We rent spraying aircraft to growers and contractors, who bring them back dirty and sometimes bent. For fields without mains power we need a hybrid (petrol-electric) agricultural spraying drone.

1. Volume is 100 a year. Aim for a works cost of 15,000 euros each and tooling of 40,000 euros in all.
2. Carry 40 kg of spray liquid and put it out in 10 minutes or less.
3. Fly at least 15 minutes on one filling of fuel, starting with a full spray load.
4. Weigh no more than 60 kg dry.
5. In a fully loaded hover, draw no more than 21 kW from a 100 V supply, with rotors at no more than 3,300 rpm, for fuel and noise.
6. Spread for flight, blades included, fit a 3.3 m circle. Stand no higher than 1.4 m.
7. If the engine stops or one rotor fails, the pilot must still be able to land level.
8. One person packs it for transport without tools. A depot fitter replaces a bent rotor support in 20 minutes.
9. Survive a 3 g landing with full tanks, one side touching first.
10. Work from -20 to 50 °C, sealed to IP54, among farm chemicals.
11. Any flight battery must charge on our depots' 12-cell lithium chargers (44.4 V).
12. The pilot, and a person standing beside it, can each cut power to the rotors.
13. The maker has mills, lathes, a press brake, welding and assembly benches. Its suppliers do casting, forging, extrusion, laser cutting, composites, all common plastics moulding, printing, plating and painting.

**Design reasoning**

## What a full load asks of the rotors

Adding up the groups gives about 68 kg dry, 8 kg over the limit. With 40 kg of liquid and 5 kg of fuel I size for 113 kg, not for the 105 kg hoped for.

- Six rotors lift 113 × 9.81 / 6 = 185 N each.
- A 914 mm disc (0.656 m²) needs 2.0 kW ideally. At 65% efficiency that is 3.0 kW, or 8.8 N m at 3,300 rpm.
- Six such rotors, at 87% electrical efficiency, draw 21 kW, or 219 A at 96 V.
- The motor's 14 N m peak lifts 185 × 14 / 8.8 = 294 N. This is the load case for the arms.

## How many rotors fit in 3.3 m

The largest discs that fit the circle, 86 mm apart:

| Rotors | Disc area | Verdict |
|---|---|---|
| 4 | 5.4 m² | Least power, but cannot stay level with one out |
| 6 | 5.1 m² | Chosen |
| 8 | 4.6 m² | More power, and two more arms of about 3.6 kg each |

With one of six out, the opposite rotor idles and four lift 4 × 30 = 120 kg against 113 kg. Heading control is lost, and so little lift in hand can't be counted on for a level landing. I stop at bought 36-inch folding blades on a 1,000 mm radius. The 21 kW estimate is theirs, still to be tested, and they keep the arms short.

## Engine above, tanks below

An engine slung below would stand in the spray, beside the tank. So a flat centre box carries the arms, the engine stands on rubber mounts above it, and the tanks sit on crossbars between the legs. An opposed twin keeps this stack to 1,204 mm, at the air filter.

## Arms that lift closes

At the fold, 365 mm from the centre, peak lift makes 294 × 0.635 = 187 N m.

| Hinge | Result |
|---|---|
| Above the tube | Lift opens the joint, and the lock carries it all flight |
| Below the tube | Lift presses the faces together; chosen |

The hinge pin sits 33 mm under the tube axis. The faces meet only on a pad that starts 45 mm above the pin, so the pin sees at most 187 / 0.045 = 4.2 kN, or 42 MPa in double shear at 8 mm. Without the 0.3 mm set-back below the pad, the faces could bear 8.5 mm above the pin and load it with 22 kN. A hand-turned lock screw holds the arm's weight on the ground and in landings.

The tubes are 40 × 2 mm. The worst section is where the stub leaves its root: 294 × 0.81 = 238 N m, or 110 MPa against 240 MPa yield. A 30 mm tube would see 206 MPa. Carbon outer tubes would save only about 1.1 kg over six arms, so the cost aim decides for aluminium.

## Turning axes

| Axis | Needs | Has |
|---|---|---|
| Rotor | 8.8 N m in hover | 9 N m lasting, 14 peak |
| Crankshaft | 24 kW / 733 rad/s = 32.7 N m | generator 33 N m lasting, 36 peak |
| Throttle | carburettor spring, to be measured | servo 0.7 N m lasting, 2 peak |

Each rotor is direct-drive, with no gearbox to maintain. Two sealed 12 × 28 × 8 bearings carry it. A circlip passes the 185 N thrust to the lower one, which is rated for over 2 kN standing load.

The generator sits on the crankshaft and also serves as starter and flywheel. Its drum has six vanes that blow air through the windings. A 1:10 taper carries the torque: the 120 N m nut gives about 37 kN of pull and a grip near 320 N m.

## Legs for hirers' landings

At 3 g with one side down, each of two legs takes 113 × 3 × 9.81 / 2 = 1,663 N. The legs lean 20°, so the foot stands 185 mm outside the crossbar joint. That makes 307 N m, or 337 MPa in a 30 × 1.5 mm tube. 6061 would yield; 7075 holds at about 500 MPa.

## Pieces, materials and processes

| Pieces | Material | Process, and what it asks |
|---|---|---|
| Box plates, trays, engine bed | 6061 | Laser-cut flat, edges chamfered |
| Box walls, battery doors | 5052 | Laser-cut and bent; bends without cracking |
| Roots, fold fittings, controller housings, tees | 6061 | Milled; corner radii to suit cutters |
| Motor mounts | 6061 | Extruded; one constant section |
| Propeller hubs | 7075 | Milled from plate |
| Motor bases, rotor caps, generator drum | 6061 | Turned; seats bored round one axis |
| Rotor rings, generator yoke | S235 steel | Turned from tube; carries magnet flux |
| Generator hub | C45 steel | Turned, keyway broached |
| Rotor shafts | 420 stainless | Turned, hardened, ground; runout relief under the head |
| Tanks | HDPE, 4 mm | Rotation moulded; slotted bolt holes take the shrinkage |
| Cover | ASA | Vacuum formed; sloping sides |
| Nozzle forks | PA6-GF30 | Injection moulded; 1.5° draft |
| Lenses | PC | Injection moulded |
| Pack rails | PA12 | Powder printed, no tool |
| Exhaust stacks | 304 stainless | Sawn and welded |

The tooling limit decides the tanks and cover. Blow moulding and injection moulding need dearer tools, which 100 sets a year would not repay. I keep injection moulding for two small pieces needed six times per aircraft.

Engine, carburettor, motor and generator sets, blades, controllers, radiators, pumps and nozzles are bought.

## Power, spray and coolant lines

The generator feeds a rectifier, a main switch (300 A, 600 A peak) and a board with a fused outlet per arm. Two 12-cell packs in series float on the bus. They fit the depot chargers singly and hold 88.8 V × 5 Ah = 444 Wh when full, at most 76 s of full hover after an engine stop. On the 96 V bus their cells stand at 4.0 V, short of full, so the real time has to be measured.

A button on the box, the pilot's radio channel and a hand-held radio stop each open the main switch. The button lies some 1.2 m inside the blades' reach, so whoever stands beside the aircraft carries the radio stop. Its receiver is glued to the floor of the box and opens the switch only on command. A lost signal leaves the switch closed, since the aircraft flies out of the radio stop's range. So it is tried before every start: the status lamp must go out. A 5 V standby output keeps that circuit alive.

Twelve nozzles at 0.42 L/min pass 5 L/min, which matches two 2.5 L/min pumps. Spray tube runs along each arm. Coolant runs through the rectifier, both cylinders and two radiators under the front side arms, in the rotors' downwash.

## Build and depot work

1. Join tanks, trays, crossbars, legs and skids.
2. Build the centre box on its bottom plate, set it on the leg sockets, then fit walls, deck and cover.
3. Build engine and generator on their bed, and lower it onto the rubber mounts.
4. Plug in, pin and lock each finished arm, check its rotor's direction from a bench supply, then fit its hub and blades.
5. Lay and fill the hoses. Packs and loop plug go in last.

Each arm's leads part at a plug in the fold, so a bent arm comes off once its spray hose, any coolant hoses, lock screw and pin are out. Draining the coolant would put the 20 minutes in doubt, so the depot's kit holds two pinch clamps, which shut a radiator arm's hoses before they are pulled off the radiator, and new ear clamps with their pincers. The spare arm's radiator is filled beforehand, and the loop is topped up at the reservoir. Packs slide out through side doors.

## Check against the brief

| Need | Verdict |
|---|---|
| 1 Cost, tooling | Not costed: pieces, bought sets and tools have to be priced before release. Aluminium tubes, rotation-moulded tanks and the formed cover serve it |
| 2 40 kg in 10 min | Output met by ratings: 8 min. Carrying 40 kg stands or falls with need 5; to be tested |
| 3 15 min of fuel | To be tested. About 6 L at 0.5 kg/kWh gives some 20 min |
| 4 60 kg dry | Missed: about 68 kg. Question to the buyer: is 68 kg acceptable? If not, 8 kg must come out of the frame, arms and landing gear, since engine and generator have no power to spare; no sum yet shows that these can give up so much |
| 5 21 kW, 3,300 rpm | Missed at 50 °C, to be tested at 15 °C. At 55% rotor efficiency instead of 65% it is 25 kW, which the engine cannot hold. All this is for 15 °C air; at 50 °C, in 11% thinner air, 65% gives 22 kW and 3,500 rpm. That misses, so weight must come off or the blades must change |
| 6 Size | Met: circle 2 × (1,000 + 36 + 421) mm = 2.91 m of 3.3 m, height 1.20 m of 1.4 m |
| 7 Failures | Engine stop: to be tested. Rotor out: missed, since 6% lift in hand leaves little to steer with. The spray tank needs a dump valve that opens when a rotor fails, leaving 120 kg of lift against 73 kg; how fast it must empty has to be worked out |
| 8 Packing, repair | Packing: missed. Folding and locking need no tools, but an arm that slips can crush a hand until each fold has a damper; that one person manages the weight is to be tested. The 20 minutes are missed for a stub, whose root is screwed and wired inside the box, under the engine. It bends before the arm tube (0.81 m of lever against 0.56 m), so it must be made the stronger. For an arm they are to be tested, first on the two radiator arms, whose coolant hoses have to be pinched, changed over and topped up |
| 9 3 g landing | To be tested. The legs hold by calculation; the 3 mm plate above the sockets and the bending passed to the crossbars need a drop test |
| 10 Climate, IP54 | IP54: missed, since three grommets in the box's floor leave 21 mm holes round thin leads; closed ones, like the engine loom's, must replace them. The rest is to be tested: the foam round the stubs is squeezed by only 1 mm in 8, plastics and rubber near the engine may run hot, farm chemicals may crack the PC lenses and ASA cover, and the packs weaken at -20 °C. The radiators' cooling at 50 °C has to be worked out |
| 11 Chargers | Met in cells and voltage; an adapter lead from the packs' blade contacts to the charger must come with each aircraft, and isn't in the model yet |
| 12 Power cut | Pilot: provided in the circuit, to be tested. Person beside it: provided by the hand-held radio stop, to be tested. It is rated for 100 m, and the blades reach 2.91 / 2 = 1.46 m from the centre |

Other weak spots:

- The side arms fold only 55°, to keep their nozzles off the skids. Their motors stay about 820 mm from the centre, so the packed aircraft is wide.
- Arms are lowered by hand, without a damper. One that slips can crush a hand, so each fold needs a damper. Its force, set by the heavier radiator arms, and its fixing points have to be worked out.
- The engine's 24 kW rating is high for its size and must be proved on a bench first.
- Hover leaves the motors only 2% of lasting torque, and full power leaves the generator 1%. Both must prove on the bench that they stay cool enough.
- The standby output drains the packs until the loop plug is pulled.

The model that follows still has the 8 kg, and has neither the dump valve nor the dampers yet. The weight of these two and of stronger stubs would add to the 68 kg and take the hover past need 5's 21 kW, where it already stands, so as much must be saved elsewhere. I hold back the model's release until the dump valve, dampers, stronger stubs and closed floor grommets are in, that weight is saved, need 5 is met at 50 °C by calculation, and either the buyer has accepted 68 kg or the 8 kg are out.

design.py (build123d, millimetres) builds the pieces and their assembly, and ends with product, the parts list, where each made piece names the folder of its shop programs. Its other words: bodies: what moves as one, the first standing still; joins: how the copies of a body hold; joints: a tree, each at 0 in the pose drawn; stops: copies that meet at the end of a range; loops: pins that close a linkage; cables: drawn only; order: each copy with the way it comes from, and how far; show: about six seconds of the product at work; carries: the load of its use; yearly: how many are made in a year; spec: the ratings, loads, sizes and flows of such a product; drives: what moves each axis; tools: tool points with their payload; balances: it walks, flies, swims or balances. Part 1 of 5:

FILE: design.py
"""Six-rotor petrol-electric crop sprayer."""

import functools
import math

from build123d import *


# ---------------------------------------------------------------- layout
ARM_Z = 800  # arm axes above the ground
ROTOR_R = 1000  # centre to each rotor shaft
ARMS = [-90 + 60 * k for k in range(6)]  # front arm first; even ones turn anticlockwise from above
BLADE_AZIMUTHS = [-60, 35, -29, 100, -82, -11]
RADIATOR_ARMS, GREEN_ARMS, RED_ARMS, ANTENNA_ARM = (1, 5), (0, 1, 5), (2, 3, 4), 2
PITCH = {3: 0.5, 4: 0.7, 5: 0.8, 6: 1, 8: 1.25, 10: 1.5, 12: 1.75}
CLEAR = {3: 3.4, 4: 4.5, 5: 5.5, 6: 6.6, 8: 9}
BOND = 0.3  # play in a bonded tube seat: it takes drawn tube at the upper limit of EN 754-7
EDGE_BREAK, WINDOW_GIRTH = 0.3, 250  # cut edges that a hand meets, also round a plate's openings of this girth or more

# ---------------------------------------------------------------- centre box
BOX_W, BOX_D, BOX_R, BOX_H, PLATE_T = 410, 400, 21, 54, 3
FLOOR_Z, DECK_Z = ARM_Z - BOX_H / 2, ARM_Z + BOX_H / 2 + PLATE_T  # top faces of the two plates
BELLY_Z = FLOOR_Z - PLATE_T
WALL_T, WALL_INSET, WALL_GAP = 2, 3, 0.25
WALL_X, WALL_Y, WALL_R = BOX_W / 2 - WALL_INSET, BOX_D / 2 - WALL_INSET, BOX_R - WALL_INSET
TAB_L, TAB_H, TAB_PLAY, TAB_X, TAB_Y = 20, 2.8, 0.3, 110, 50
NOTCH_R, NOTCH_DROP = 25, 3.5
NOTCH_Y = round((WALL_X - WALL_T / 2) * math.tan(math.radians(30)))
SPACERS = [(x, y) for x in (-64, 64) for y in (-178, 178)]
HATCH, BELLY_PORTS, PORT_D = (96, 96, 15), [(75, -125), (75, 125), (-75, 125)], 26  # cable ways
COVER_H, COVER_T, COVER_TOP, COVER_EDGE, COVER_GAP = 37, 2, (370, 392), 7, 1  # it stands on its spacers, and squeezes the tape on the deck's rim
COVER_THINS = 0.25  # its top is this much thinner after forming
RIM_TAPE, HATCH_KERB, ARCH_SEAL, GROMMET_TIGHT = (7, 1.5), 4, (66, 5), 0.6
BUTTONS_X, STATUS_X, PANEL_Z, BUTTON_D, STATUS_D, SEAL_T = (-96, -134), 24, 16, 12, 8, 0.6
LOOM_Y, LOOM_PORT_D, LOOM_LEADS = 140, 26, [(-6, 4), (0, 3), (6, 3)]  # the engine's leads: x and diameter
HOSE_PORTS_X, HOSE_PORT_D, COOLANT_D = (8, 38), 18, 14
PHASE_PORTS_X, PHASE_PORT_D, PHASE_LEAD_D = (-51, -32, -13), 14, 10
BAY_X, BAY_W, BAY_R = 186, 306, 6.5  # the packs charge in place, and slide out through the cover's sides with the hoses held aside
DOOR_W, DOOR_T, DOOR_GAP, DOOR_FROM, DOOR_FOOT, DOOR_SCREW, WELL_D = 344, 1.5, 1.2, 166, 1.5, (163, 18), 8
DOOR_FOAM = (314, 1.6)  # seals the bay, and presses the pack home

# ---------------------------------------------------------------- arms and folds
TUBE_D, TUBE_WALL = 40, 2
ROOT_FROM, ROOT_L, ROOT_W, ROOT_SCOOP, ROOT_TAP = 134, 56, 58, (28, 7), 10.5
ROOT_AT = ROOT_FROM + ROOT_L / 2
ROOT_SCREWS = [(x, y) for x in (-22, 22) for y in (-23, 23)]
FOLD_AT, FOLD_DROP, FOLD_T, FOLD_W, FOLD_TOP = 365, 33, 20, 55, 28
SLEEVE_D, INNER_L, OUTER_L, SEAT_AT, CABLE_WAY = 47, 65, 79, 15, 34
KNUCKLE_R, KNUCKLE_GAP, LUG_W, LUG_PLAY, LUG_TAIL, RELIEF_R, LUG_RELIEF = 8, 0.5, 30, 0.2, 13, 3.5, 4.5
FOLD_BOTTOM, LUG_CREST = KNUCKLE_R + KNUCKLE_GAP - FOLD_DROP, KNUCKLE_R - KNUCKLE_GAP - FOLD_DROP
FOLD_PAD, FACE_RELIEF = 12, 0.3  # the outer fitting's face is set back below this height, so that the fold bears far from its pin
GUIDE_T, GUIDE_AT, GUIDE_R, GUIDE_HOLE, GUIDE_WAY = 4, (28, -50), 11, 11, 8.6
HOSE_D, HOSE_AT, TIES_AT, TIE = 8, (12, -21), (520, 790), (4.8, 1.2)
TONGUE_L, TONGUE_W, TONGUE_T, TONGUE_GAP, LOCK_AT = 18, 24, 6, 0.3, -9
INNER_RIVET, OUTER_RIVET, RIVET_HOLE = -32, 40, 4.1
PIN_D, PIN_PLAY, PIN_HEAD, PIN_THREAD, BUSH_D, BUSH_L = 8, 0.03, (13, 5.5), 11, 10, 10
LOCK_HEAD, LOCK_D, LOCK_PLAY, LOCK_SEAT, LOCK_THREAD = (15, 10), 8, 0.2, 3, 8  # its plain shoulder pins the tongue
LOCK_BAR, LOCK_BAR_Z, LOCK_BAR_SEAT = (5, 40), 5, 4.98  # a tommy bar, for finger and thumb, pressed into the head
LOCK_WASHER, LOCK_LIFT = (7.5, 14, 2), 1.6  # a rubber washer, squeezed, keeps it from shaking loose
LOCK_SHANK = LOCK_LIFT + TONGUE_T + LOCK_SEAT
CATCH_DROP, CATCH_WAY, CATCH_TAP = 14, 8.5, 9.5  # the same screw holds the folded arm: through the hose guide into the lug
CATCH_SEAT = LOCK_SHANK - LOCK_LIFT - (FOLD_T - LUG_TAIL)
WAY_BEVEL, ARM_PLUG, ARM_SOCKET = 1.5, (30, -14, 10), (26, 6, 15)  # the plug at each fold: diameter, from, to; its socket: barrel, flange, back
STUB_L = FOLD_AT - SEAT_AT - ROOT_FROM
END_FOLD, SIDE_FOLD, SIDE_ARMS = 90, 55, (1, 2, 4, 5)  # the side arms stop before their nozzles reach the skids
FOLD_RANGES = [SIDE_FOLD if k in SIDE_ARMS else END_FOLD for k in range(len(ARMS))]
HOSE_SIDES = [1, -1, 1, 1, -1, 1]  # the side of each arm that its spray hose takes

# ---------------------------------------------------------------- arm tip, measured from the rotor shaft and the arm axis
MOUNT_FROM, MOUNT_TO, PAD_W, PAD_Z, JAW_W, JAW_Z, SLIT = -47, 43, 42, 24, 26, -36, 2
WINDOWS_X, WINDOW = (-22, 23), (8, 30)
CLAMP_X, CLAMP_Z = (-38, 0, 36), -29.5
PAD_SCREWS = [(x, y) for x in (-38, 35) for y in (-16.5, 16.5)]
STEM_SCREWS, PAD_TAP, STEM_TAP = [(-17, -7), (17, 7)], 8.1, 7.5
FEED_X, FEED_D = 24, 18  # the leads rise here into the wiring bay beside the controller
TIP_PIN, TIP_PIN_X = (4, 10), 37  # through mount, tube and lamp: it keeps the rotor upright
ARM_FROM = FOLD_AT + SEAT_AT
ARM_L = ROTOR_R + MOUNT_TO - ARM_FROM
CASE_FROM, CASE_TO, CASE_W, CASE_H, CASE_R, CASE_WALL, CASE_FLOOR, CASE_REBATE = -78, 46, 64, 26, 10, 2.5, 5, (8.5, 3)
MOTOR_SCREWS, BOSS_R = [(x, y) for x in (-30, 26) for y in (-27.5, 27.5)], 4.5
LID_T, PHASE_AT, PHASE_D, PHASE_LEAD, PHASE_CIRCLE = 2, (33, 13), 12, 4.5, 2.9
LID_Z = PAD_Z + CASE_H
MOTOR_Z = LID_Z + LID_T
ESC, ESC_END, ESC_SOCKET, SIGNAL_LEAD = (76, 44, 18), 3, 4, 3
ESC_Z = LID_Z - ESC[2]
ESC_SOCKETS = {"phases": [(y, 3, PHASE_LEAD) for y in (13, 19, 7)], "supply": [(y, 12, 5.5) for y in (-3.5, 3.5)], "signals": [(y, 12, SIGNAL_LEAD) for y in (-10, 10)]}  # y, z and lead, in its end face

# ---------------------------------------------------------------- rotor motor, heights from its foot
BASE_D, BASE_T, CORE_D, BASE_H, SEAT_LIP, BASE_BEVEL = 100, 6, 50, 38, 24, (5, 3)  # the cooling air comes in over the bevel
BEARING, BEARINGS_Z, END_PLAY, SEAT_TIGHT = (12, 28, 8), (3.5, 30), 0.1, 0.025
STATOR_D, STATOR_L, STATOR_Z, WINDING, SLOTS, POLES = 95, 28, 8.5, 2, 36, 40
BELL_D, BELL_WALL, BELL_Z, BELL_H, AIR_GAP = 104, 2, 8, 36, 0.5
BELL_BORE = BELL_D - 2 * BELL_WALL
CAP_Z, CAP_T, CAP_SPIGOT, CAP_BOSS, CAP_PLAY = BELL_Z + BELL_H, 6, 4.5, 16, 0.04
VENTS, VENT_W, VENT_R, VENT_FROM, VENT_ROOF = 12, 15, 6.5, 32, 2.5
RING_PIN, RING_PINS = (2, 6), [180 / VENTS + 120 * i for i in range(3)]  # they key the bonded ring to the cap, between its vents
HUB_Z = CAP_Z + CAP_T
SHAFT_HEAD, SHAFT_TIGHT, SHAFT_FOOT, CLIP_GROOVE = (16, 3), 0.034, 0.8, (11.5, 1.1)
SHAFT_RELIEF = (11.6, 1)  # the shaft is hardened and its seats are ground, the bearings' to h5; the wheel runs out here, under the head
HUB_CIRCLE, HUB_T, HUB_BLOCK, PIVOT_R, POST_D = 31, 4, (43, 34, 11.5), 36, 10
HUB_SCREWS = [(sx * HUB_CIRCLE / math.sqrt(8), sy * HUB_CIRCLE / math.sqrt(8)) for sx in (-1, 1) for sy in (-1, 1)]
WASHER, STRAP_T, STRAP_W, STRAP_WAIST = (10.2, 20, 1.5), 3, 26, 16
DISC, DISC_FITTED = (10.2, 20, 0.5, 1.15), 0.8  # DIN 2093 C 20; the bolts seat on the posts, and its 225 N set each blade's friction at 0.4 N m

# ---------------------------------------------------------------- blade: span, leading and trailing edge (y, z), thickness, edge land
BLADE_EYE, BLADE_T, BLADE_BORE = 28, 6, 10.2
BLADE_ROWS = [
    (7, 10.5, -10.5, 0, 0, 5, 4), (20, 12, -12, 0.5, 0.5, 5.6, 4.6), (40, 16, -18, 4, -1.5, 5.6, 3), (70, 23, -33, 10.5, -8.5, 5, 1.2),
    (110, 27, -45, 14, -14, 4.5, 0.9), (160, 27, -44, 14, -11, 4.2, 0.9), (220, 24, -38, 13, -6, 3.7, 0.9), (290, 19, -30, 12, 0, 3, 0.9),
    (350, 14, -23, 11, 3.5, 2.4, 0.9), (395, 9, -18, 10.5, 6, 1.8, 0.9), (421, 2, -14, 10, 7.5, 1.3, 0.9)]  # coned, so that its own pull takes the lift's bending off the neck
FOIL = [(0, 0), (0.06, 0.55), (0.16, 0.87), (0.33, 1), (0.55, 0.85), (0.78, 0.5), (1, 0)]  # share of chord, share of thickness
CAMBER, BLADE_SWING = 0.2, 97
BLADE_Z = HUB_T + WASHER[2] + BLADE_T / 2
STRAP_Z = HUB_T + 2 * WASHER[2] + BLADE_T + DISC_FITTED

# ---------------------------------------------------------------- lamp
LAMP_T, LAMP_SPIGOT, LAMP_LIP, LAMP_BORE, LAMP_SCREWS = 3, 10, (41, 3), 8, [(-13, 0), (13, 0)]
LAMP_BOARD_D, LAMP_BOARD_HOLE, BOARD_T, LAMP_TAP = 38, 6, 1.6, 6
LEAD_SEAL_L = 8  # behind the board: it keeps the water that enters by the hollow tip pins out of the lens
LENS_D, LENS_H, LENS_WALL, LENS_EDGE, LENS_LOBE = 46, 24, 2, 14, (15, 9, 27)  # lobe: width, height, how far below the axis

# ---------------------------------------------------------------- nozzle forks
STEM_D, STEM_WALL, STEM_FLANGE, STEM_SOCKET = 20, 1.5, (46, 4), (25, 48)
FORK_Z, FORK_SOCKET, FORK_SEAT, FORK_BOLT = -195, (26, 30), 3.5, 12  # FORK_Z: the stem's lower end
FORK_HALF, FORK_SAG, FORK_DEPTH, FORK_W, FORK_RIM, FORK_DRAFT = 90, 20, 15, 12, 2.5, 1.5
FORK_END, FORK_END_Z = (18, 26), -15
FORK_LUG, FORK_LUG_AT = (11, 8), (24, -16)
STEM_L = JAW_Z - STEM_FLANGE[1] - FORK_Z
NOZZLE_Z = FORK_END_Z - FORK_END[1]
TEE_Y = FORK_SOCKET[0] / 2 + 7

# ---------------------------------------------------------------- radiators and antenna
RADIATOR_FROM, RADIATOR_L, RADIATOR_W, RADIATOR_H, RADIATOR_Z, RADIATOR_BARBS = 508, 354, 130, 26, -41, (12, 40, 15)
HANGERS_AT, HANGER_T, HANGER_RING, HANGER_FOOT, HANGER_SCREW, HANGER_GUIDE = (536, 856), 8, 49, 6, 57, (25, -29)
EAR, EAR_SLIT = (14, 12), 2
ANTENNA_AT, ANTENNA_T, ANTENNA_RING, ANTENNA_BOSS, ANTENNA_TAP = 310, 12, 56, (14, 44), 12

# ---------------------------------------------------------------- landing gear
LEG_D, LEG_WALL, LEG_LEAN, LEG_Y = 30, 1.5, 20, 170
SKID_X, SKID_L, FOAM_D, FOAM_L = 442, 800, 42, 198
SKID_Z = FOAM_D / 2
LEAN = math.radians(LEG_LEAN)
LEG_SPAN = (BELLY_Z - SKID_Z) / math.cos(LEAN)
SOCKET_X = SKID_X - LEG_SPAN * math.sin(LEAN)
SOCKET_D, SOCKET_L, SOCKET_ROOF, SOCKET_BOLT, SOCKET_TAP = 40, 58, 20, 42, 10.5
SOCKET_SCREWS = [(x, y) for x in (-7.5, 11.5) for y in (-9.5, 9.5)]
TEE_T, TEE_EDGE, TEE_CORNER, TEE_RUN, TEE_BRANCH, TEE_SEAT, TEE_BOLT = 36, 12, 5.5, 60, 55, 17, 38
LEG_L = round(LEG_SPAN - SOCKET_ROOF - TEE_SEAT)
BAR_D, BAR_WALL, BAR_Z, BAR_BRANCH, BAR_SEAT, BAR_BOLT = 20, 2, 528, (28, 60), 26, 45
BAR_UP = (BAR_Z - SKID_Z) / math.cos(LEAN)  # along the leg
BAR_X = SKID_X - BAR_UP * math.sin(LEAN)
BAR_L = 2 * math.floor(BAR_X - BAR_SEAT)

# ---------------------------------------------------------------- tanks, heights from the trays
TRAY_T, SADDLE_T = 4, 2.5
TANK_Z, TANK_WALL, TANK_R = BAR_Z + BAR_D / 2 + TRAY_T, 4, 10
WING_SIDE = [(-195, 0), (200, 0), (200, 174), (-165, 174)]
WING_PLAN = [(-250, -305), (130, -305), (158, -200), (158, 200), (130, 305), (-250, 305)]
SUMP_Z = -99
LOBE_SIDE = [(-195, SUMP_Z), (-10, SUMP_Z), (498, 126), (504, 148), (337, 196), (290, 174), (-165, 174), (-195, 0)]
LOBE_PLAN = [(-250, -120), (200, -120), (520, -88), (520, 88), (200, 120), (-250, 120)]
FILLER_D, FILLER_H, FILLER_BORE, FILLER_THREAD, FILLER_RIM, FILLER_FOOT = 130, 24, 112, -17, 6, 2.5
NECK_PITCH, NECK_TURNS, NECK_RIDGE, NECK_PLAY = 6, 1.5, (3, 1.2, 2.2), 0.6  # moulded cap thread: foot, crest, height
FUEL_X = (-298, -198)
FUEL_END = [(-105, -106), (105, -106), (105, 0), (150, 0), (150, 171), (-150, 171), (-150, 0), (-105, 0)]
SPOUT_D, SPOUT_Z, SPOUT_RUN, SPOUT_BEND, SPOUT_TURN, SPOUT_END, SPOUT_BORE, SPOUT_THREAD = 50, 130, 37, 90, 65, 30, 36, -15
TANK_BOLTS_X, INSERT, POCKET = (-120, 100), (10, 11), (9.96, 12)  # heat-set inserts in blind pockets, which loose pins of the mould form
TANK_SLOT, SHORT_SLOT = 12, 8  # the second bolt of each pair stands in a slot, which takes the scatter of the tank's shrinkage
FUEL_BOLTS = [(-272, 124), (-224, 124)]
BEAM, BEAM_AT, BEAM_SCREWS, BEAM_SCREW_Y = (186, 20, 2), (-195, 130), (-85, -25, 25, 85), 11  # an angle under each tray carries the fuel tank
PUMP_X, PUMP_Y, PUMP_FEET, SPRAY_BARB, FUEL_BARB = -40, 58, 33, 6.5, 4  # barbs for 8 x 6 tube and 6 x 3.5 hose
OUTLET_X, VALVE_DROP, PICKUP_AT, PICKUP_D = -155, 50, (-255, 80), 16
OUTLET_D, OUTLET_L, OUTLET_BORE, OUTLET_SEAL, OUTLET_SQUEEZE = 50, 22, 32, (30, 46, 2), 0.4  # valve and strainer come out below, and the tank drains dry
VALVE_FLANGE, VALVE_SPIGOT, STRAINER = (46, 4), (26, 5), (30, 45)
VALVE_TOP = -OUTLET_L - OUTLET_SEAL[2] + OUTLET_SQUEEZE
TRAY_OUTLINE = [(-290, 116), (-200, 116), (-200, 132), (148, 132), (148, 200), (122, 294), (-184, 294), (-184, 150), (-290, 150)]
TRAY_WINDOWS = [(-105, 236, 120, 80), (5, 236, 70, 80)]
RADAR_AT, RADAR_SCREWS, RADAR_EARS = (84, 240), 22, 4.5
VALVE_PLUG, VALVE_WAY = (16, 14), 8

# ---------------------------------------------------------------- engine, measured from the middle of the crankshaft
CRANK_Z, CRANK_D, CASE_D, CASE_FRONT, CASE_REAR = 972, 26, 112, -70, 75
MOUNTS, MOUNT_SIZE, MOUNT_GAP, MOUNT_STUD = [(x, y) for x in (-70, 70) for y in (-62, 62)], (40, 45), 4, 23
BED_T = 5
BED_Z = DECK_Z + MOUNT_SIZE[1] + BED_T
BED_OUTLINE = [(-162, -180), (-85, -180), (-85, -100), (66, -100), (66, -165), (142, -165), (142, -90), (92, -40), (92, 84), (-92, 84), (-92, -40), (-162, -110)]
ENGINE_FEET = [(x, y) for x in (-36, 36) for y in (-45, 45)]
STAGGER, BARREL_D, HEAD_X, GASKET_T, WEDGE_WASHER = 18, 92, 148, 0.5, (6.5, 10.8, 1.8)
STACK_X, STACK_Z, STACK_D, STACK_WALL, STACK_L, STACK_FLANGE, STACK_BOLTS = 88, 66, 28, 1.5, 146, (40, 64, 5), 23
HOOK_Z, HOOK_D, HOOK_L, HOOK_RISE, STACK_LIP = 96, 3, 16, 25, (32, 5)
CARB_AT, CARB_TILT, CARB_HALF, CARB_BORE, CARB_FLANGE = (0, 72, 156), 32, 30, 28, (58, 48)
SERVO_AT, SERVO_PLATE_X, SERVO_PLATE_T, LEVER_R, LEVER_X, LEVER_T = (94, 82), 14, 3, 16, 31, 3
SERVO_SCREWS, SERVO_LUG = [(y, z) for y in (-34.85, 14.65) for z in (-5, 5)], [(42, 70), (42, 84)]
THROTTLE_SWING, LINK_T, LINK_W, LINK_EYE = 75, 2, 9, 4.2
LINK_L = math.dist(SERVO_AT, CARB_AT[1:])
LINK_ANGLE = math.degrees(math.atan2(CARB_AT[2] - SERVO_AT[1], CARB_AT[1] - SERVO_AT[0]))
IDLE_ANGLE = LINK_ANGLE - 90 - THROTTLE_SWING / 2
TOWER_POSTS, TOWER_D, TOWER_L, TOWER_T, TOWER_TAP = [(x, y) for x in (-149, -101) for y in (-168, -122)], 7, 210, 2, 9.5
IGNITION_AT, IGNITION, IGNITION_SCREWS = (-125, -145), (58, 38, 72), 16
RESERVOIR_AT, RESERVOIR_D, RESERVOIR_L, RESERVOIR_NECK, RESERVOIR_FOOT, RESERVOIR_TOP = (-181, -135), 28, 100, 20, 20, 16
WATER_PUMP_AT, WATER_PUMP_FEET = (105, -125), 28

# ---------------------------------------------------------------- generator, measured forward from the crankcase
GEN_D, GEN_FROM, GEN_TO, GEN_CROWN, GEN_INSIDE = 176, 16, 86, 4, 66
YOKE_BORE, YOKE_TO, YOKE_SCREW_Z, YOKE_TAP = 167, 76, 71, 9.5  # a steel yoke closes the magnets' flux
GEN_EYE, VENT_D, VENT_T, VENT_HOLE, VENT_RINGS, VENT_SCREW_R = 60, 76, 2, 12, ((8.5, 3), (23, 9)), 34
VANES, VANE_W, FAN_D, FAN_FLOOR, FAN_CORNER = 6, 13, 156, 79, 7  # the drum is a fan: it draws at the vent, and blows back through the windings
CARRIER_T, CARRIER_D, CARRIER_BORE, CARRIER_L, CARRIER_PILOT, CARRIER_CIRCLE, CARRIER_STEP = 8, 110, 100, 58, 50, 72, (116, 18)
GEN_STATOR_D, GEN_STATOR_L, GEN_SLOTS, GEN_DUCT, GEN_VENTS_R, CARRIER_VENT = 158, 40, 24, (14, 3), 70, 18
LEADS_TURN, LEADS_GAP, LEADS_CORNER, LEADS_R, LEADS_Z, LEADS_PITCH = -70, (42, 60), 7, 92, 3, 12  # the stator's terminals stand out at the lower left, clear of the rim
GEN_HUB_D, GEN_HUB_FROM, GEN_HUB_FLANGE, GEN_HUB_CIRCLE, GEN_HUB_RECESS, GEN_HUB_TAP, PULLER_R = 44, 31, (92, 7), 78, 36, 10.5, 26.5
GEN_HUB_FACE = GEN_INSIDE + 2  # the flange is centred in the vanes
GEN_NUT_AT = GEN_HUB_FACE - GEN_HUB_FLANGE[1]
TAPER, TAPER_FROM, TAPER_DRAW, CRANK_END, CRANK_WASHER = 10, 29, 1.5, 81, (17, 30, 3)  # 1:10; the nut draws the hub up it, and the taper carries the torque
KEY, KEY_AT, KEY_SEAT, KEYWAY_TO = (6, 6, 20), 45, 8.5, 14.8  # DIN 6885

# ---------------------------------------------------------------- electrics
BOARD_W, BOARD_SCREW_R, BOARD_LIFT, BOARD_THICK = 200, 104, 8, 2
BOARD_SCREWS = [(BOARD_SCREW_R * math.cos(math.radians(a + 30)), BOARD_SCREW_R * math.sin(math.radians(a + 30))) for a in ARMS]
SOCKETS_R, SOCKET_POLE, TERMINALS_X, TERMINALS_Y, TERMINAL_H, TAPS_X = 77, 5.45, 37, (-9, 9), 13.5, 88  # XT90 sockets; two 240 A terminals share each pole
TERMINAL_PITCH, TERMINAL_PIN = 2.54, 1.475  # each is pressed into 25 holes
BOARD_Z = FLOOR_Z + BOARD_LIFT
FLIGHT, FLIGHT_PAD = (46, 72, 17), 4
MODULE, MODULE_X, MODULE_SCREWS = (50, 70, 22), 160, 25
RECEIVER_AT, STOP_RECEIVER_AT = (-85, -140), (122, -155)
BATTERY, BATTERY_X, BATTERY_PAD = (88, 288, 25), 136, 5
PACK_GRIP, PACK_BLADE, PACK_BLADES_Y = (14, 72, 6), (12, 2, 14), 12
RAIL, RAIL_LIP, RAIL_PLAY, RAIL_LEAD, RAIL_SCREWS, RAIL_PILOT = (84, 8), (6, 2.5), 0.5, (10, 3), 22, (2.7, 12)
TAPPING, TAPPING_HEAD, TAPPING_CLEAR = (3.5, 13), (6.6, 2.9), 3.9  # the rails' screws form their own threads
RAIL_Y, RAIL_H = BATTERY[1] / 2 + RAIL_PLAY, BATTERY_PAD + BATTERY[2] + RAIL_PLAY
PACK_SOCKET, PACK_SCREWS = (20, 64, 31), 24  # each pack's blades enter it as the pack slides home
PACK_SOCKET_X = BATTERY_X - (BATTERY[0] + PACK_SOCKET[0]) / 2
RECTIFIER, RECTIFIER_Y, RECTIFIER_SCREWS = (116, 50, 28), -109, 48
SWITCH, SWITCH_X, SWITCH_SCREWS = (52, 26, 26), 20, 18  # it is bolted to the rectifier's plus bar
SWITCH_Y = RECTIFIER_Y + (RECTIFIER[1] + SWITCH[1]) / 2
MANIFOLD_Y, MANIFOLD_SCREWS = 112, 20
PLUG_AT, PLUG_SCREWS, PLUG_BODY, PLUG_TONGUE, PLUG_DROP = (-100, 176), 21, (32, 36, 24), (26, 20, 12), 16  # at the belly's rear edge; it pulls out to the rear

LOW = (Align.CENTER, Align.CENTER, Align.MIN)
HIGH = (Align.CENTER, Align.CENTER, Align.MAX)
UP, DOWN, EAST, WEST, NORTH, SOUTH = (0, 0, 1), (0, 0, -1), (1, 0, 0), (-1, 0, 0), (0, 1, 0), (0, -1, 0)


# ================================================================ features
def aim(at, along):
    """A place whose z points along the given way."""
    return Plane(origin=at, z_dir=along).location


def way(place, direction):
    return (place * Pos(direction)).position - place.position


def spot(place, *point):
    return (place * Pos(*point)).position


def peg(at, along, d, length, mode=Mode.ADD):
    with Locations(aim(at, along)):
        Cylinder(d / 2, length, align=LOW, mode=mode)


def bore(at, along, d, depth):
    peg(at, along, d, depth, Mode.SUBTRACT)


def core_depth(m, depth):
    """How deep the tap drill goes under a blind thread."""
    return depth + 1.5 * PITCH[m] + 0.1


def tapped(at, along, m, depth):
    bore(at, along, m, depth)
    bore(at, along, m - PITCH[m], core_depth(m, depth))


def block(low, high, mode=Mode.ADD):
    with Locations(low):
        Box(*(b - a for a, b in zip(low, high)), align=Align.MIN, mode=mode)


def turned(points):
    """The solid of a (radius, z) outline."""
    with BuildPart() as piece:
        with BuildSketch(Plane.XZ):
            Polygon(*points, align=None)
        revolve(axis=Axis.Z)
    return piece.part


def near(items, *points):
    """The vertices or edges whose middles lie nearest to the points."""
    return [min(items, key=lambda item: (item.center() - Vector(p)).length) for p in points]


def spaced(r, count, start=0):
    return [(r * math.cos(math.radians(start + 360 * k / count)), r * math.sin(math.radians(start + 360 * k / count))) for k in range(count)]


def about(angle, x, y):
    a = math.radians(angle)
    return x * math.cos(a) - y * math.sin(a), x * math.sin(a) + y * math.cos(a)


def rims(plate):
    """The edges round both faces of a plate, and round its windows."""
    faces = plate.faces().sort_by(Axis.Z)
    return [edge for face in (faces[0], faces[-1]) for wire in face.wires() if wire.length > WINDOW_GIRTH for edge in wire.edges()]


def sleeve_outline(inner, outer, low, high, lead=EDGE_BREAK):
    """The wall of a sleeve with its edges broken; lead is the chamfer in its upper mouth."""
    a, b, c = inner / 2, outer / 2, EDGE_BREAK
    return [(a + c, low), (b - c, low), (b, low + c), (b, high - c), (b - c, high), (a + lead, high), (a, high - lead), (a, low + c)]


def tube(d, wall, length, holes=()):
    """A tube along z from 0, with cross holes (z, way, d) through both walls."""
    with BuildPart() as piece:
        with BuildSketch():
            Circle(d / 2)
            Circle(d / 2 - wall, mode=Mode.SUBTRACT)
        extrude(amount=length)
        for z, way, hole in holes:
            bore(Vector(0, 0, z) - Vector(way) * d, way, hole, 2 * d)
    return piece.part


# ================================================================ centre box
ROOT_HOLES = [about(a, ROOT_AT + x, y) for a in ARMS for x, y in ROOT_SCREWS]
SOCKET_HOLES = [(sx * (SOCKET_X + x), sy * LEG_Y + y) for sx in (-1, 1) for sy in (-1, 1) for x, y in SOCKET_SCREWS]
MODULE_HOLES = [(sx * MODULE_X, sy * MODULE_SCREWS) for sx in (-1, 1) for sy in (-1, 1)]
MANIFOLD_HOLES = [(sx * MANIFOLD_SCREWS, sy * MANIFOLD_Y) for sy in (-1, 1) for sx in (-1, 1)]
PLUG_HOLES = [(PLUG_AT[0] + s * PLUG_SCREWS, PLUG_AT[1]) for s in (-1, 1)]
RECTIFIER_HOLES = [(x + s * half, y) for x, y, half in ((0, RECTIFIER_Y, RECTIFIER_SCREWS), (SWITCH_X, SWITCH_Y, SWITCH_SCREWS)) for s in (-1, 1)]
RAIL_HOLES = [(sx * BATTERY_X + s * RAIL_SCREWS, sy * (RAIL_Y + RAIL[1] / 2)) for sx in (-1, 1) for sy in (-1, 1) for s in (-1, 1)]
PACK_HOLES = [(sx * PACK_SOCKET_X, sy * PACK_SCREWS) for sx in (-1, 1) for sy in (-1, 1)]


def box_plate(holes, openings):
    with BuildPart() as plate:
        with BuildSketch():
            RectangleRounded(BOX_W, BOX_D, BOX_R)
            with GridLocations(2 * TAB_X, 2 * WALL_Y - WALL_T, 2, 2):  # for the walls' tabs
                Rectangle(TAB_L + 2 * TAB_PLAY, WALL_T + TAB_PLAY, mode=Mode.SUBTRACT)
            with GridLocations(2 * WALL_X - WALL_T, 2 * TAB_Y, 2, 2):
                Rectangle(WALL_T + TAB_PLAY, TAB_L + 2 * TAB_PLAY, mode=Mode.SUBTRACT)
            for d, places in [(CLEAR[5], ROOT_HOLES), (CLEAR[4], SPACERS), *holes]:
                with Locations(*places):
                    Circle(d / 2, mode=Mode.SUBTRACT)
            for x, y, w, h, r in openings:
                with Locations((x, y)):
                    RectangleRounded(w, h, r, mode=Mode.SUBTRACT)
        extrude(amount=PLATE_T)
        chamfer(rims(plate), EDGE_BREAK)
    return plate.part


def make_bottom_plate():
    return box_plate([(CLEAR[5], SOCKET_HOLES), (CLEAR[3], BOARD_SCREWS), (CLEAR[4], MODULE_HOLES + MANIFOLD_HOLES + PLUG_HOLES), (PORT_D, BELLY_PORTS), (22, [PLUG_AT])], [])


def make_deck():
    return box_plate([(CLEAR[8], MOUNTS), (CLEAR[4], RECTIFIER_HOLES + PACK_HOLES), (TAPPING_CLEAR, RAIL_HOLES)], [(0, 0, *HATCH)])


def make_box_wall():
    """Half of the wall round the box; z = 0 is the arm plane."""
    with BuildPart() as wall:
        with BuildSketch():
            RectangleRounded(2 * WALL_X, 2 * WALL_Y, WALL_R)
            RectangleRounded(2 * (WALL_X - WALL_T), 2 * (WALL_Y - WALL_T), WALL_R - WALL_T, mode=Mode.SUBTRACT)
            with Locations((0, -WALL_GAP)):
                Rectangle(BOX_W, BOX_D, align=(Align.CENTER, Align.MIN), mode=Mode.SUBTRACT)
        extrude(amount=BOX_H / 2, both=True)
        with Locations(*[(s * TAB_X, WALL_T / 2 - WALL_Y) for s in (-1, 1)]):
            Box(TAB_L, WALL_T, BOX_H + 2 * TAB_H)
        with Locations(*[(s * (WALL_X - WALL_T / 2), -TAB_Y) for s in (-1, 1)]):
            Box(WALL_T, TAB_L, BOX_H + 2 * TAB_H)
        for plane, across in ((Plane.XZ, 0), (Plane.YZ, -NOTCH_Y)):  # arches over the stubs
            with BuildSketch(plane):
                with Locations((across, -NOTCH_DROP - BOX_H / 2)):
                    SlotCenterToCenter(BOX_H, 2 * NOTCH_R, rotation=90)
            extrude(amount=BOX_W, both=True, mode=Mode.SUBTRACT)
    return wall.part


COVER_SLOPES = [math.atan2((a - b) / 2, COVER_H) for a, b in zip((BOX_W, BOX_D), COVER_TOP)]


def cover_body(inset=0.0, below=0.0):
    """The cover's outside, or with an inset its inside."""
    with BuildPart() as body:
        for z in (-below, COVER_H - inset):
            with BuildSketch(Plane.XY.offset(z)):
                RectangleRounded(*(size - 2 * (z * math.tan(a) + inset / math.cos(a)) for size, a in zip((BOX_W, BOX_D), COVER_SLOPES)), BOX_R - inset)
        loft()
        fillet(body.faces().sort_by(Axis.Z)[-1].edges(), COVER_EDGE - inset)
    return body.part


def panel_point(x, side):
    """A point on the cover's rear (1) or front (-1) wall, and the way out."""
    a = COVER_SLOPES[1]
    return Vector(x, side * (BOX_D / 2 - PANEL_Z * math.tan(a)), PANEL_Z), Vector(0, side * math.cos(a), math.sin(a))


COVER_TOP_HOLES = [*[(*p, MOUNT_SIZE[0] + 2 * MOUNT_GAP) for p in MOUNTS], *[(*p, CLEAR[4]) for p in SPACERS], (0, LOOM_Y, LOOM_PORT_D)]
COVER_WALL_HOLES = [*[(x, 1, BUTTON_D + 0.2) for x in BUTTONS_X], (STATUS_X, 1, STATUS_D + 0.2), *[(x, -1, HOSE_PORT_D) for x in HOSE_PORTS_X], *[(x, -1, PHASE_PORT_D) for x in PHASE_PORTS_X]]


SIDE_OUT = (math.cos(COVER_SLOPES[0]), 0, math.sin(COVER_SLOPES[0]))
WELLS = [Rot(0, 0, a) * aim((BOX_W / 2 - DOOR_SCREW[1] * math.tan(COVER_SLOPES[0]), s * DOOR_SCREW[0], DOOR_SCREW[1]), SIDE_OUT) for a in (0, 180) for s in (-1, 1)]


def make_cover():
    outside, inside = cover_body(below=-COVER_GAP), cover_body(COVER_T, 1)
    with BuildPart() as cover:
        add(outside)
        add(inside, mode=Mode.SUBTRACT)
        for x, y, d in COVER_TOP_HOLES:
            bore((x, y, COVER_H), DOWN, d, COVER_T + 1)
        for x, side, d in COVER_WALL_HOLES:
            at, out = panel_point(x, side)
            bore(at + out, -out, d, 4 * COVER_T)
        for place in WELLS:
            bore(spot(place, 0, 0, 1), way(place, DOWN), WELL_D, 4 * COVER_T)
        with BuildSketch(), PolarLocations(BAY_X + BOX_R, 2):
            RectangleRounded(2 * BOX_R, BAY_W, BAY_R)
        extrude(amount=COVER_H, mode=Mode.SUBTRACT)
    return cover.part


def shoulder(lift):
    """Foot, corner and inner end of a line that runs over the cover's side at a distance."""
    a = COVER_SLOPES[0]
    foot = (BOX_W / 2 - DOOR_FOOT * math.tan(a) + lift * math.cos(a), DOOR_FOOT + lift * math.sin(a))
    return [foot, (foot[0] - (COVER_H + lift - foot[1]) * math.tan(a), COVER_H + lift), (DOOR_FROM, COVER_H + lift)]


def over_shoulder(lifts, width):
    """A sheet between two distances from the cover's side."""
    with BuildPart() as sheet:
        with BuildSketch(Plane.XZ) as profile:
            Polygon(*shoulder(lifts[1]), *shoulder(lifts[0])[::-1], align=None)
            for lift in lifts:
                fillet(near(profile.vertices(), shoulder(lift)[1]), COVER_EDGE + lift)
        extrude(amount=width / 2, both=True)
    return sheet.part


def make_battery_door():
    """It laps over the cover's top, and so sheds rain."""
    blank = over_shoulder((DOOR_GAP, DOOR_GAP + DOOR_T), DOOR_W)
    with BuildPart() as door:
        add(blank)
        cut_faces = door.faces().filter_by(lambda f: f.area < 2 * DOOR_T * DOOR_W)
        chamfer(cut_faces.edges().filter_by(lambda e: e.length > 2 * DOOR_T), EDGE_BREAK)
        for place in WELLS[:2]:
            bore(place.position, way(place, UP), CLEAR[4], 2 * (DOOR_GAP + DOOR_T))
    return door.part


def make_door_foam():
    return over_shoulder((DOOR_GAP - DOOR_FOAM[1], DOOR_GAP), DOOR_FOAM[0])


def make_pack_rail():
    """The pack slides along x, on the -y side of it; both ends lead it in."""
    (length, wide), (lip, thick), (run, lead) = RAIL, RAIL_LIP, RAIL_LEAD
    with BuildPart() as rail:
        with BuildSketch():
            Rectangle(length, wide, align=(Align.CENTER, Align.MIN))
            for s in (-1, 1):
                Polygon((s * length / 2, lead), (s * length / 2, 0), (s * (length / 2 - run), 0), align=None, mode=Mode.SUBTRACT)
        extrude(amount=RAIL_H + thick)
        with BuildSketch(Plane.XZ):
            Polygon((run - length / 2, RAIL_H), (length / 2 - run, RAIL_H), (length / 2, RAIL_H + thick / 2), (length / 2, RAIL_H + thick), (-length / 2, RAIL_H + thick), (-length / 2, RAIL_H + thick / 2), align=None)
        extrude(amount=lip)
        block((-length / 2, 0, RAIL_H + thick / 2), (length / 2, wide, RAIL_H + thick))
        for s in (-1, 1):
            bore((s * RAIL_SCREWS, wide / 2, 0), UP, *RAIL_PILOT)
    return rail.part


def arch_seal(slant):
    """Shuts the wall's arch round a stub that crosses it at the slant."""
    with BuildPart() as seal:
        with BuildSketch():
            Rectangle(ARCH_SEAL[0], BOX_H)
            if slant:
                SlotOverall(round(TUBE_D / math.cos(math.radians(slant))) - 2, TUBE_D - 2, mode=Mode.SUBTRACT)
            else:
                Circle(TUBE_D / 2 - 1, mode=Mode.SUBTRACT)
        extrude(amount=ARCH_SEAL[1])
    return seal.part


def make_end_arch_seal():
    return arch_seal(0)


def make_side_arch_seal():
    return arch_seal(30)


def make_battery_pad():
    with BuildPart() as pad:
        with BuildSketch():
            RectangleRounded(BATTERY[0], BATTERY[1], 4)
            with Locations(*[(x - BATTERY_X, y) for x, y in ROOT_HOLES if x > BATTERY_X - BATTERY[0] / 2]):  # round the screw heads
                Circle(7, mode=Mode.SUBTRACT)
        extrude(amount=BATTERY_PAD)
    return pad.part


def make_distribution_board():
    with BuildPart() as board:
        with BuildSketch():
            RegularPolygon(BOARD_W / 2, len(ARMS), major_radius=False)
            with Locations(*BOARD_SCREWS):
                Circle(1.6, mode=Mode.SUBTRACT)
            with Locations(*[(s * TERMINALS_X, y) for s in (-1, 1) for y in TERMINALS_Y]), GridLocations(TERMINAL_PITCH, TERMINAL_PITCH, 5, 5):
                Circle(TERMINAL_PIN / 2, mode=Mode.SUBTRACT)
        extrude(amount=BOARD_THICK)
    return board.part


# ================================================================ arms; x runs outward along the tube
def make_arm_root():
    with BuildPart() as root:
        with BuildSketch():
            RectangleRounded(ROOT_L, ROOT_W, 4)
            with GridLocations(0, SLEEVE_D + 4 * ROOT_SCOOP[1], 1, 2):
                RectangleRounded(ROOT_SCOOP[0], 4 * ROOT_SCOOP[1], ROOT_SCOOP[1], mode=Mode.SUBTRACT)
        extrude(amount=BOX_H / 2, both=True)
        bore((-ROOT_L / 2, 0, 0), EAST, TUBE_D + BOND, ROOT_L)
        bore((0, -ROOT_W / 2, 0), NORTH, RIVET_HOLE, ROOT_W)
        for x, y in ROOT_SCREWS:
            for s in (-1, 1):
                tapped((x, y, s * BOX_H / 2), (0, 0, -s), 5, ROOT_TAP)
    return root.part


STUB_HOLES = [(ROOT_L / 2, NORTH, RIVET_HOLE), (FOLD_AT + INNER_RIVET - ROOT_FROM, NORTH, RIVET_HOLE)]
ARM_HOLES = [(OUTER_RIVET - SEAT_AT, NORTH, RIVET_HOLE), (ROTOR_R + TIP_PIN_X - ARM_FROM, NORTH, TIP_PIN[0])]
ARM_FEED = ROTOR_R + FEED_X - ARM_FROM


def make_stub():
    return tube(TUBE_D, TUBE_WALL, STUB_L, STUB_HOLES)


def make_arm_tube():
    plain = tube(TUBE_D, TUBE_WALL, ARM_L, ARM_HOLES)
    with BuildPart() as arm:
        add(plain)
        bore((0, 0, ARM_FEED), WEST, FEED_D, TUBE_D)
    return arm.part


def make_inner_fold():
    ears_low = -FOLD_DROP - KNUCKLE_R
    with BuildPart() as fold:
        with BuildSketch(Plane.YZ) as flange:
            with Locations((0, ears_low)):
                Rectangle(FOLD_W, FOLD_TOP - ears_low, align=(Align.CENTER, Align.MIN))
            fillet(flange.vertices().group_by(Axis.Y)[-1], 10)
            with Locations((0, FOLD_BOTTOM)):
                Rectangle(LUG_W, FOLD_W, align=(Align.CENTER, Align.MAX), mode=Mode.SUBTRACT)
            with Locations(*[(s * (LUG_W / 2 - RELIEF_R), FOLD_BOTTOM) for s in (-1, 1)]):
                Circle(RELIEF_R, mode=Mode.SUBTRACT)
        extrude(amount=-FOLD_T)
        with BuildSketch(Plane.YZ.offset(-FOLD_T)):  # hose guide
            with Locations((0, GUIDE_AT[1])):
                SlotCenterToCenter(2 * GUIDE_AT[0], 2 * GUIDE_R)
                Rectangle(FOLD_W, -GUIDE_AT[1], align=(Align.CENTER, Align.MIN))
            with Locations(*[(s * (FOLD_W / 2 + RELIEF_R), GUIDE_AT[1] + GUIDE_R + 1) for s in (-1, 1)]):
                Circle(RELIEF_R, mode=Mode.SUBTRACT)
            with Locations(*[(s * GUIDE_AT[0], GUIDE_AT[1]) for s in (-1, 1)]):
                Circle(GUIDE_HOLE / 2, mode=Mode.SUBTRACT)
            with Locations((0, -FOLD_DROP - CATCH_DROP)):
                Circle(CATCH_WAY / 2, mode=Mode.SUBTRACT)
        extrude(amount=GUIDE_T)
        for s in (-1, 1):
            peg((0, s * LUG_W / 2, -FOLD_DROP), (0, s, 0), 2 * KNUCKLE_R, (FOLD_W - LUG_W) / 2)
        peg((-FOLD_T, 0, 0), WEST, SLEEVE_D, INNER_L - FOLD_T)
        bore((0, 0, 0), WEST, CABLE_WAY, INNER_L)
        bore((-SEAT_AT, 0, 0), WEST, TUBE_D + BOND, INNER_L)
        chamfer(near(fold.edges().filter_by(GeomType.CIRCLE).filter_by(lambda e: abs(e.radius - (TUBE_D + BOND) / 2) < 0.01), (-INNER_L, 0, 0)), 0.5)
        bore((0, -FOLD_W, -FOLD_DROP), NORTH, PIN_D, 2 * FOLD_W)
        bore((INNER_RIVET, -FOLD_W, 0), NORTH, RIVET_HOLE, 2 * FOLD_W)
        bore((LOCK_AT, 0, FOLD_TOP), DOWN, 6, FOLD_TOP)
        bore((LOCK_AT, 0, FOLD_TOP), DOWN, LOCK_D, LOCK_SEAT)
    return fold.part


def unfolded(swing, x, z):
    """Where a point of the folded arm, measured from the pin, lies when the arm is spread."""
    a, b = about(swing, x, z)
    return Vector(a, 0, b - FOLD_DROP)


def catch(swing):
    """Mouth and way of the hole that holds the arm folded."""
    return unfolded(swing, -LUG_TAIL, -CATCH_DROP), unfolded(swing, 1, 0) - unfolded(swing, 0, 0)


def lug_outline(swing):
    """Seen along the pin. At the end of the swing its tail lies flat under the inner fitting, and its back faces the hose guide."""
    nose, crest, a = KNUCKLE_R + KNUCKLE_GAP, KNUCKLE_R - KNUCKLE_GAP, math.radians(swing)
    apex, tail, heel = unfolded(swing, (crest - nose * math.cos(a)) / math.sin(a), nose), unfolded(swing, -LUG_TAIL, nose), unfolded(swing, -LUG_TAIL, -FOLD_T)
    back = [(FOLD_T, heel.Z + (FOLD_T - heel.X) * math.tan(a))] if swing < END_FOLD else []
    with BuildSketch() as outline:
        Polygon(*[(p.X, p.Z) for p in (apex, tail, heel)], *back, (FOLD_T, apex.Z), align=None)
        fillet(near(outline.vertices(), (apex.X, apex.Z)), KNUCKLE_R)
    return outline.sketch


def outer_fold(swing):
    half, lug = LUG_W / 2 - LUG_PLAY, Plane.XZ * lug_outline(swing)
    mouth, along = catch(swing)
    with BuildPart() as fold:
        with BuildSketch(Plane.YZ) as flange:
            with Locations((0, FOLD_BOTTOM)):
                Rectangle(FOLD_W, FOLD_TOP + TONGUE_T - FOLD_BOTTOM, align=(Align.CENTER, Align.MIN))
            fillet(flange.vertices().group_by(Axis.Y)[-1], (FOLD_W - TONGUE_W) / 2)
            with Locations((0, -FOLD_DROP)):
                Rectangle(2 * half, FOLD_DROP, align=(Align.CENTER, Align.MIN))
            with Locations(*[(s * (half + LUG_RELIEF), FOLD_BOTTOM) for s in (-1, 1)]):
                Circle(LUG_RELIEF, mode=Mode.SUBTRACT)
        extrude(amount=FOLD_T)
        block((-TONGUE_L, -TONGUE_W / 2, FOLD_TOP + TONGUE_GAP), (0, TONGUE_W / 2, FOLD_TOP + TONGUE_T))
        extrude(lug, amount=half, both=True)
        peg((FOLD_T, 0, 0), EAST, SLEEVE_D, OUTER_L - FOLD_T)
        bore((0, 0, 0), EAST, CABLE_WAY, OUTER_L)
        bore((SEAT_AT, 0, 0), EAST, TUBE_D + BOND, OUTER_L)
        for d, x, size in ((TUBE_D + BOND, OUTER_L, 0.5), (CABLE_WAY, 0, WAY_BEVEL)):
            chamfer(near(fold.edges().filter_by(GeomType.CIRCLE).filter_by(lambda e: abs(e.radius - d / 2) < 0.01), (x, 0, 0)), size)
        block((0, -FOLD_W, LUG_CREST), (FACE_RELIEF, FOLD_W, FOLD_PAD), Mode.SUBTRACT)
        bore((0, -FOLD_W, -FOLD_DROP), NORTH, BUSH_D, 2 * FOLD_W)
        bore((OUTER_RIVET, -FOLD_W, 0), NORTH, RIVET_HOLE, 2 * FOLD_W)
        bore((LOCK_AT, 0, FOLD_TOP), UP, LOCK_D, TONGUE_T)
        tapped(mouth, along, 6, CATCH_SEAT + CATCH_TAP)
        bore(mouth, along, LOCK_D, CATCH_SEAT)
        with Locations(aim(mouth + along * CATCH_SEAT, along)):  # the drill's point
            Cone(LOCK_D / 2, 0, 0.3 * LOCK_D, align=LOW, mode=Mode.SUBTRACT)
    return fold.part


def make_outer_fold():
    return outer_fold(END_FOLD)


def make_side_fold():
    return outer_fold(SIDE_FOLD)


def bolt_outline(head, shank, length, m, thread):
    """A headed pin from its tip up; z = 0 is under the head. A relief ends the thread."""
    (d, h), r, root, relief = head, m / 2, m / 2 - 0.75 * PITCH[m], 2 * PITCH[m]
    tip = -length - thread
    shoulder = [(shank / 2 - 0.5, -length), (shank / 2, 0.5 - length), (shank / 2, 0)]
    return [(0, tip), (r - 0.7, tip), (r, tip + 0.7), (r, -length - relief), (root, -length - relief), (root, -length), *shoulder, (d / 2, 0), (d / 2, h - 0.5), (d / 2 - 0.5, h), (0, h)]


PIN_OUTLINE = bolt_outline(PIN_HEAD, PIN_D - PIN_PLAY, FOLD_W, 6, PIN_THREAD)
LOCK_OUTLINE = bolt_outline(LOCK_HEAD, LOCK_D - LOCK_PLAY, LOCK_SHANK, 6, LOCK_THREAD)


def make_fold_pin():
    blank = turned(PIN_OUTLINE)
    with BuildPart() as pin:
        add(blank)
        with BuildSketch(Plane.XY.offset(PIN_HEAD[1])):
            RegularPolygon(2, 6, major_radius=False)
        extrude(amount=-3.3, mode=Mode.SUBTRACT)
    return pin.part


def make_lock_screw():
    blank = turned(LOCK_OUTLINE)
    with BuildPart() as lock:
        add(blank)
        bore((-LOCK_HEAD[0], 0, LOCK_BAR_Z), EAST, LOCK_BAR_SEAT, 2 * LOCK_HEAD[0])
    return lock.part

def mount_section():
    with BuildSketch() as section:
        Circle(SLEEVE_D / 2)
        Rectangle(PAD_W, PAD_Z, align=(Align.CENTER, Align.MIN))
        Rectangle(JAW_W, -JAW_Z, align=(Align.CENTER, Align.MAX))
        fillet(section.vertices().filter_by(lambda v: abs(v.X) > 1), 1)
        Circle(TUBE_D / 2, mode=Mode.SUBTRACT)
    return section.sketch


def make_motor_mount():
    section = Plane.YZ.offset(MOUNT_FROM) * mount_section()
    with BuildPart() as mount:
        extrude(section, amount=MOUNT_TO - MOUNT_FROM, dir=EAST)
        with BuildSketch(Plane.XZ):
            with Locations(*[(x, 0) for x in WINDOWS_X]):
                SlotOverall(WINDOW[1], WINDOW[0], rotation=90)
        extrude(amount=SLEEVE_D, both=True, mode=Mode.SUBTRACT)
        block((MOUNT_FROM, -SLIT / 2, JAW_Z), (MOUNT_TO, SLIT / 2, 0), Mode.SUBTRACT)
        bore((FEED_X, 0, 0), UP, FEED_D, PAD_Z)
        bore((TIP_PIN_X, -SLEEVE_D, 0), NORTH, TIP_PIN[0], 2 * SLEEVE_D)
        for x in CLAMP_X:
            bore((x, 0, CLAMP_Z), SOUTH, CLEAR[4], JAW_W)
            bore((x, 0, CLAMP_Z), NORTH, 4, JAW_W)
        for x, y in PAD_SCREWS:
            tapped((x, y, PAD_Z), DOWN, 4, PAD_TAP)
        for x, y in STEM_SCREWS:
            tapped((x, y, JAW_Z), UP, 4, STEM_TAP)
    return mount.part


def case_outline(inset=0.0):
    with BuildSketch() as outline:
        with Locations(((CASE_FROM + CASE_TO) / 2, 0)):
            RectangleRounded(CASE_TO - CASE_FROM - 2 * inset, CASE_W - 2 * inset, CASE_R - inset)
    return outline.sketch


def make_controller_housing():
    outside, inside = case_outline(), case_outline(CASE_WALL)
    with BuildPart() as case:
        extrude(outside, amount=CASE_H)
        with BuildSketch(Plane.XY.offset(CASE_FLOOR)) as room:
            add(inside)
            with Locations(*MOTOR_SCREWS):
                Circle(BOSS_R, mode=Mode.SUBTRACT)
            fillet(room.vertices().filter_by(lambda v: abs(abs(v.Y) - CASE_W / 2 + CASE_WALL) < 0.01 and min(abs(v.X - x) for x, _ in MOTOR_SCREWS) < BOSS_R), BOSS_R)
        extrude(amount=CASE_H, mode=Mode.SUBTRACT)
        with GridLocations(0, CASE_W, 1, 2):  # the motor screws' heads lie in these
            Box(-3 * CASE_FROM, 2 * CASE_REBATE[0], CASE_REBATE[1], align=LOW, mode=Mode.SUBTRACT)
        for x, y in MOTOR_SCREWS + PAD_SCREWS:
            bore((x, y, 0), UP, CLEAR[4], CASE_H)
        bore((FEED_X, 0, 0), UP, FEED_D, CASE_H)
    return case.part


def make_controller_lid():
    outside = case_outline()
    with BuildPart() as lid:
        extrude(outside, amount=LID_T)
        for x, y, d in [*[(*p, CLEAR[4]) for p in MOTOR_SCREWS], (*PHASE_AT, PHASE_D)]:
            bore((x, y, 0), UP, d, LID_T)
    return lid.part


# ================================================================ rotor
R_SEAT, LEAD = (BEARING[1] - SEAT_TIGHT) / 2, 0.5
BASE_OUTLINE = [
    (R_SEAT + LEAD, 0), (BASE_D / 2, 0), (BASE_D / 2, BASE_T - BASE_BEVEL[1]), (BASE_D / 2 - BASE_BEVEL[0], BASE_T), (CORE_D / 2 + 2, BASE_T), (CORE_D / 2 + 2, STATOR_Z), (CORE_D / 2 - 0.02, STATOR_Z),
    (CORE_D / 2 - 0.02, BASE_H - 1), (CORE_D / 2 - 1, BASE_H), (R_SEAT + LEAD, BASE_H), (R_SEAT, BASE_H - LEAD), (R_SEAT, BEARINGS_Z[1]), (SEAT_LIP / 2, BEARINGS_Z[1]),
    (SEAT_LIP / 2, BEARINGS_Z[0] + BEARING[2]), (R_SEAT, BEARINGS_Z[0] + BEARING[2]), (R_SEAT, LEAD)]
RING_OUTLINE = sleeve_outline(BELL_BORE, BELL_D, 0, BELL_H)
CAP_OUTLINE = [  # z = 0 is the ring's top
    (BEARING[0] / 2, BASE_H - CAP_Z), (CAP_BOSS / 2, BASE_H - CAP_Z), (CAP_BOSS / 2, -CAP_SPIGOT), (BELL_BORE / 2 - 0.3, -CAP_SPIGOT), ((BELL_BORE - CAP_PLAY) / 2, 0.3 - CAP_SPIGOT),
    ((BELL_BORE - CAP_PLAY) / 2, 0), (BELL_D / 2, 0), (BELL_D / 2, CAP_T - 1), (BELL_D / 2 - 1, CAP_T), (BEARING[0] / 2 + LEAD, CAP_T), (BEARING[0] / 2, CAP_T - LEAD)]
CLIP_Z = BEARINGS_Z[0] - END_PLAY  # the groove's upper flank
R_SHAFT, R_PRESS = BEARING[0] / 2, (BEARING[0] + SHAFT_TIGHT) / 2
SHAFT_OUTLINE = [
    (0, SHAFT_FOOT), (R_SHAFT - 0.3, SHAFT_FOOT), (R_SHAFT, SHAFT_FOOT + 0.3), (R_SHAFT, CLIP_Z - CLIP_GROOVE[1]), (CLIP_GROOVE[0] / 2, CLIP_Z - CLIP_GROOVE[1]), (CLIP_GROOVE[0] / 2, CLIP_Z), (R_SHAFT, CLIP_Z),
    (R_SHAFT, BASE_H), (R_PRESS, BASE_H + LEAD), (R_PRESS, HUB_Z - SHAFT_RELIEF[1]), (SHAFT_RELIEF[0] / 2, HUB_Z - SHAFT_RELIEF[1]), (SHAFT_RELIEF[0] / 2, HUB_Z),
    (SHAFT_HEAD[0] / 2 - 0.02, HUB_Z), (SHAFT_HEAD[0] / 2 - 0.02, HUB_Z + SHAFT_HEAD[1] - LEAD), (SHAFT_HEAD[0] / 2 - LEAD, HUB_Z + SHAFT_HEAD[1]), (0, HUB_Z + SHAFT_HEAD[1])]


def make_motor_base():
    blank = turned(BASE_OUTLINE)
    with BuildPart() as base:
        add(blank)
        for x, y in MOTOR_SCREWS:
            bore((x, y, 0), UP, 4, BASE_T)
        bore((*PHASE_AT, 0), UP, PHASE_D, BASE_T)
    return base.part


def ring_pins(top):
    """Where each pin enters a ring whose top lies at that height, and its way in."""
    return [(Vector(*about(a, BELL_D / 2, 0), top - CAP_SPIGOT / 2), Vector(*about(a, -1, 0))) for a in RING_PINS]


def make_rotor_ring():
    blank = turned(RING_OUTLINE)
    with BuildPart() as bell:
        add(blank)
        for at, inward in ring_pins(BELL_H):
            bore(at, inward, *RING_PIN)
    return bell.part


def make_rotor_cap():
    blank = turned(CAP_OUTLINE)
    with BuildPart() as cap:
        add(blank)
        with BuildSketch(Plane.XY.offset(CAP_T - VENT_ROOF)):  # the vents pump air through the stator
            with PolarLocations(VENT_FROM + BELL_D / 4, VENTS):
                RectangleRounded(BELL_D / 2, VENT_W, VENT_R)
        extrude(amount=-2 * CAP_T, mode=Mode.SUBTRACT)
        for x, y in HUB_SCREWS:
            bore((x, y, CAP_T), DOWN, 4, CAP_T + CAP_SPIGOT)
        for at, inward in ring_pins(0):
            bore(at, inward, RING_PIN[0], RING_PIN[1] + 1)
    return cap.part


def make_rotor_shaft():
    return turned(SHAFT_OUTLINE)


HUB_SEAT, HUB_COUNTERBORE = 7.5, 8  # under the heads of the hub screws
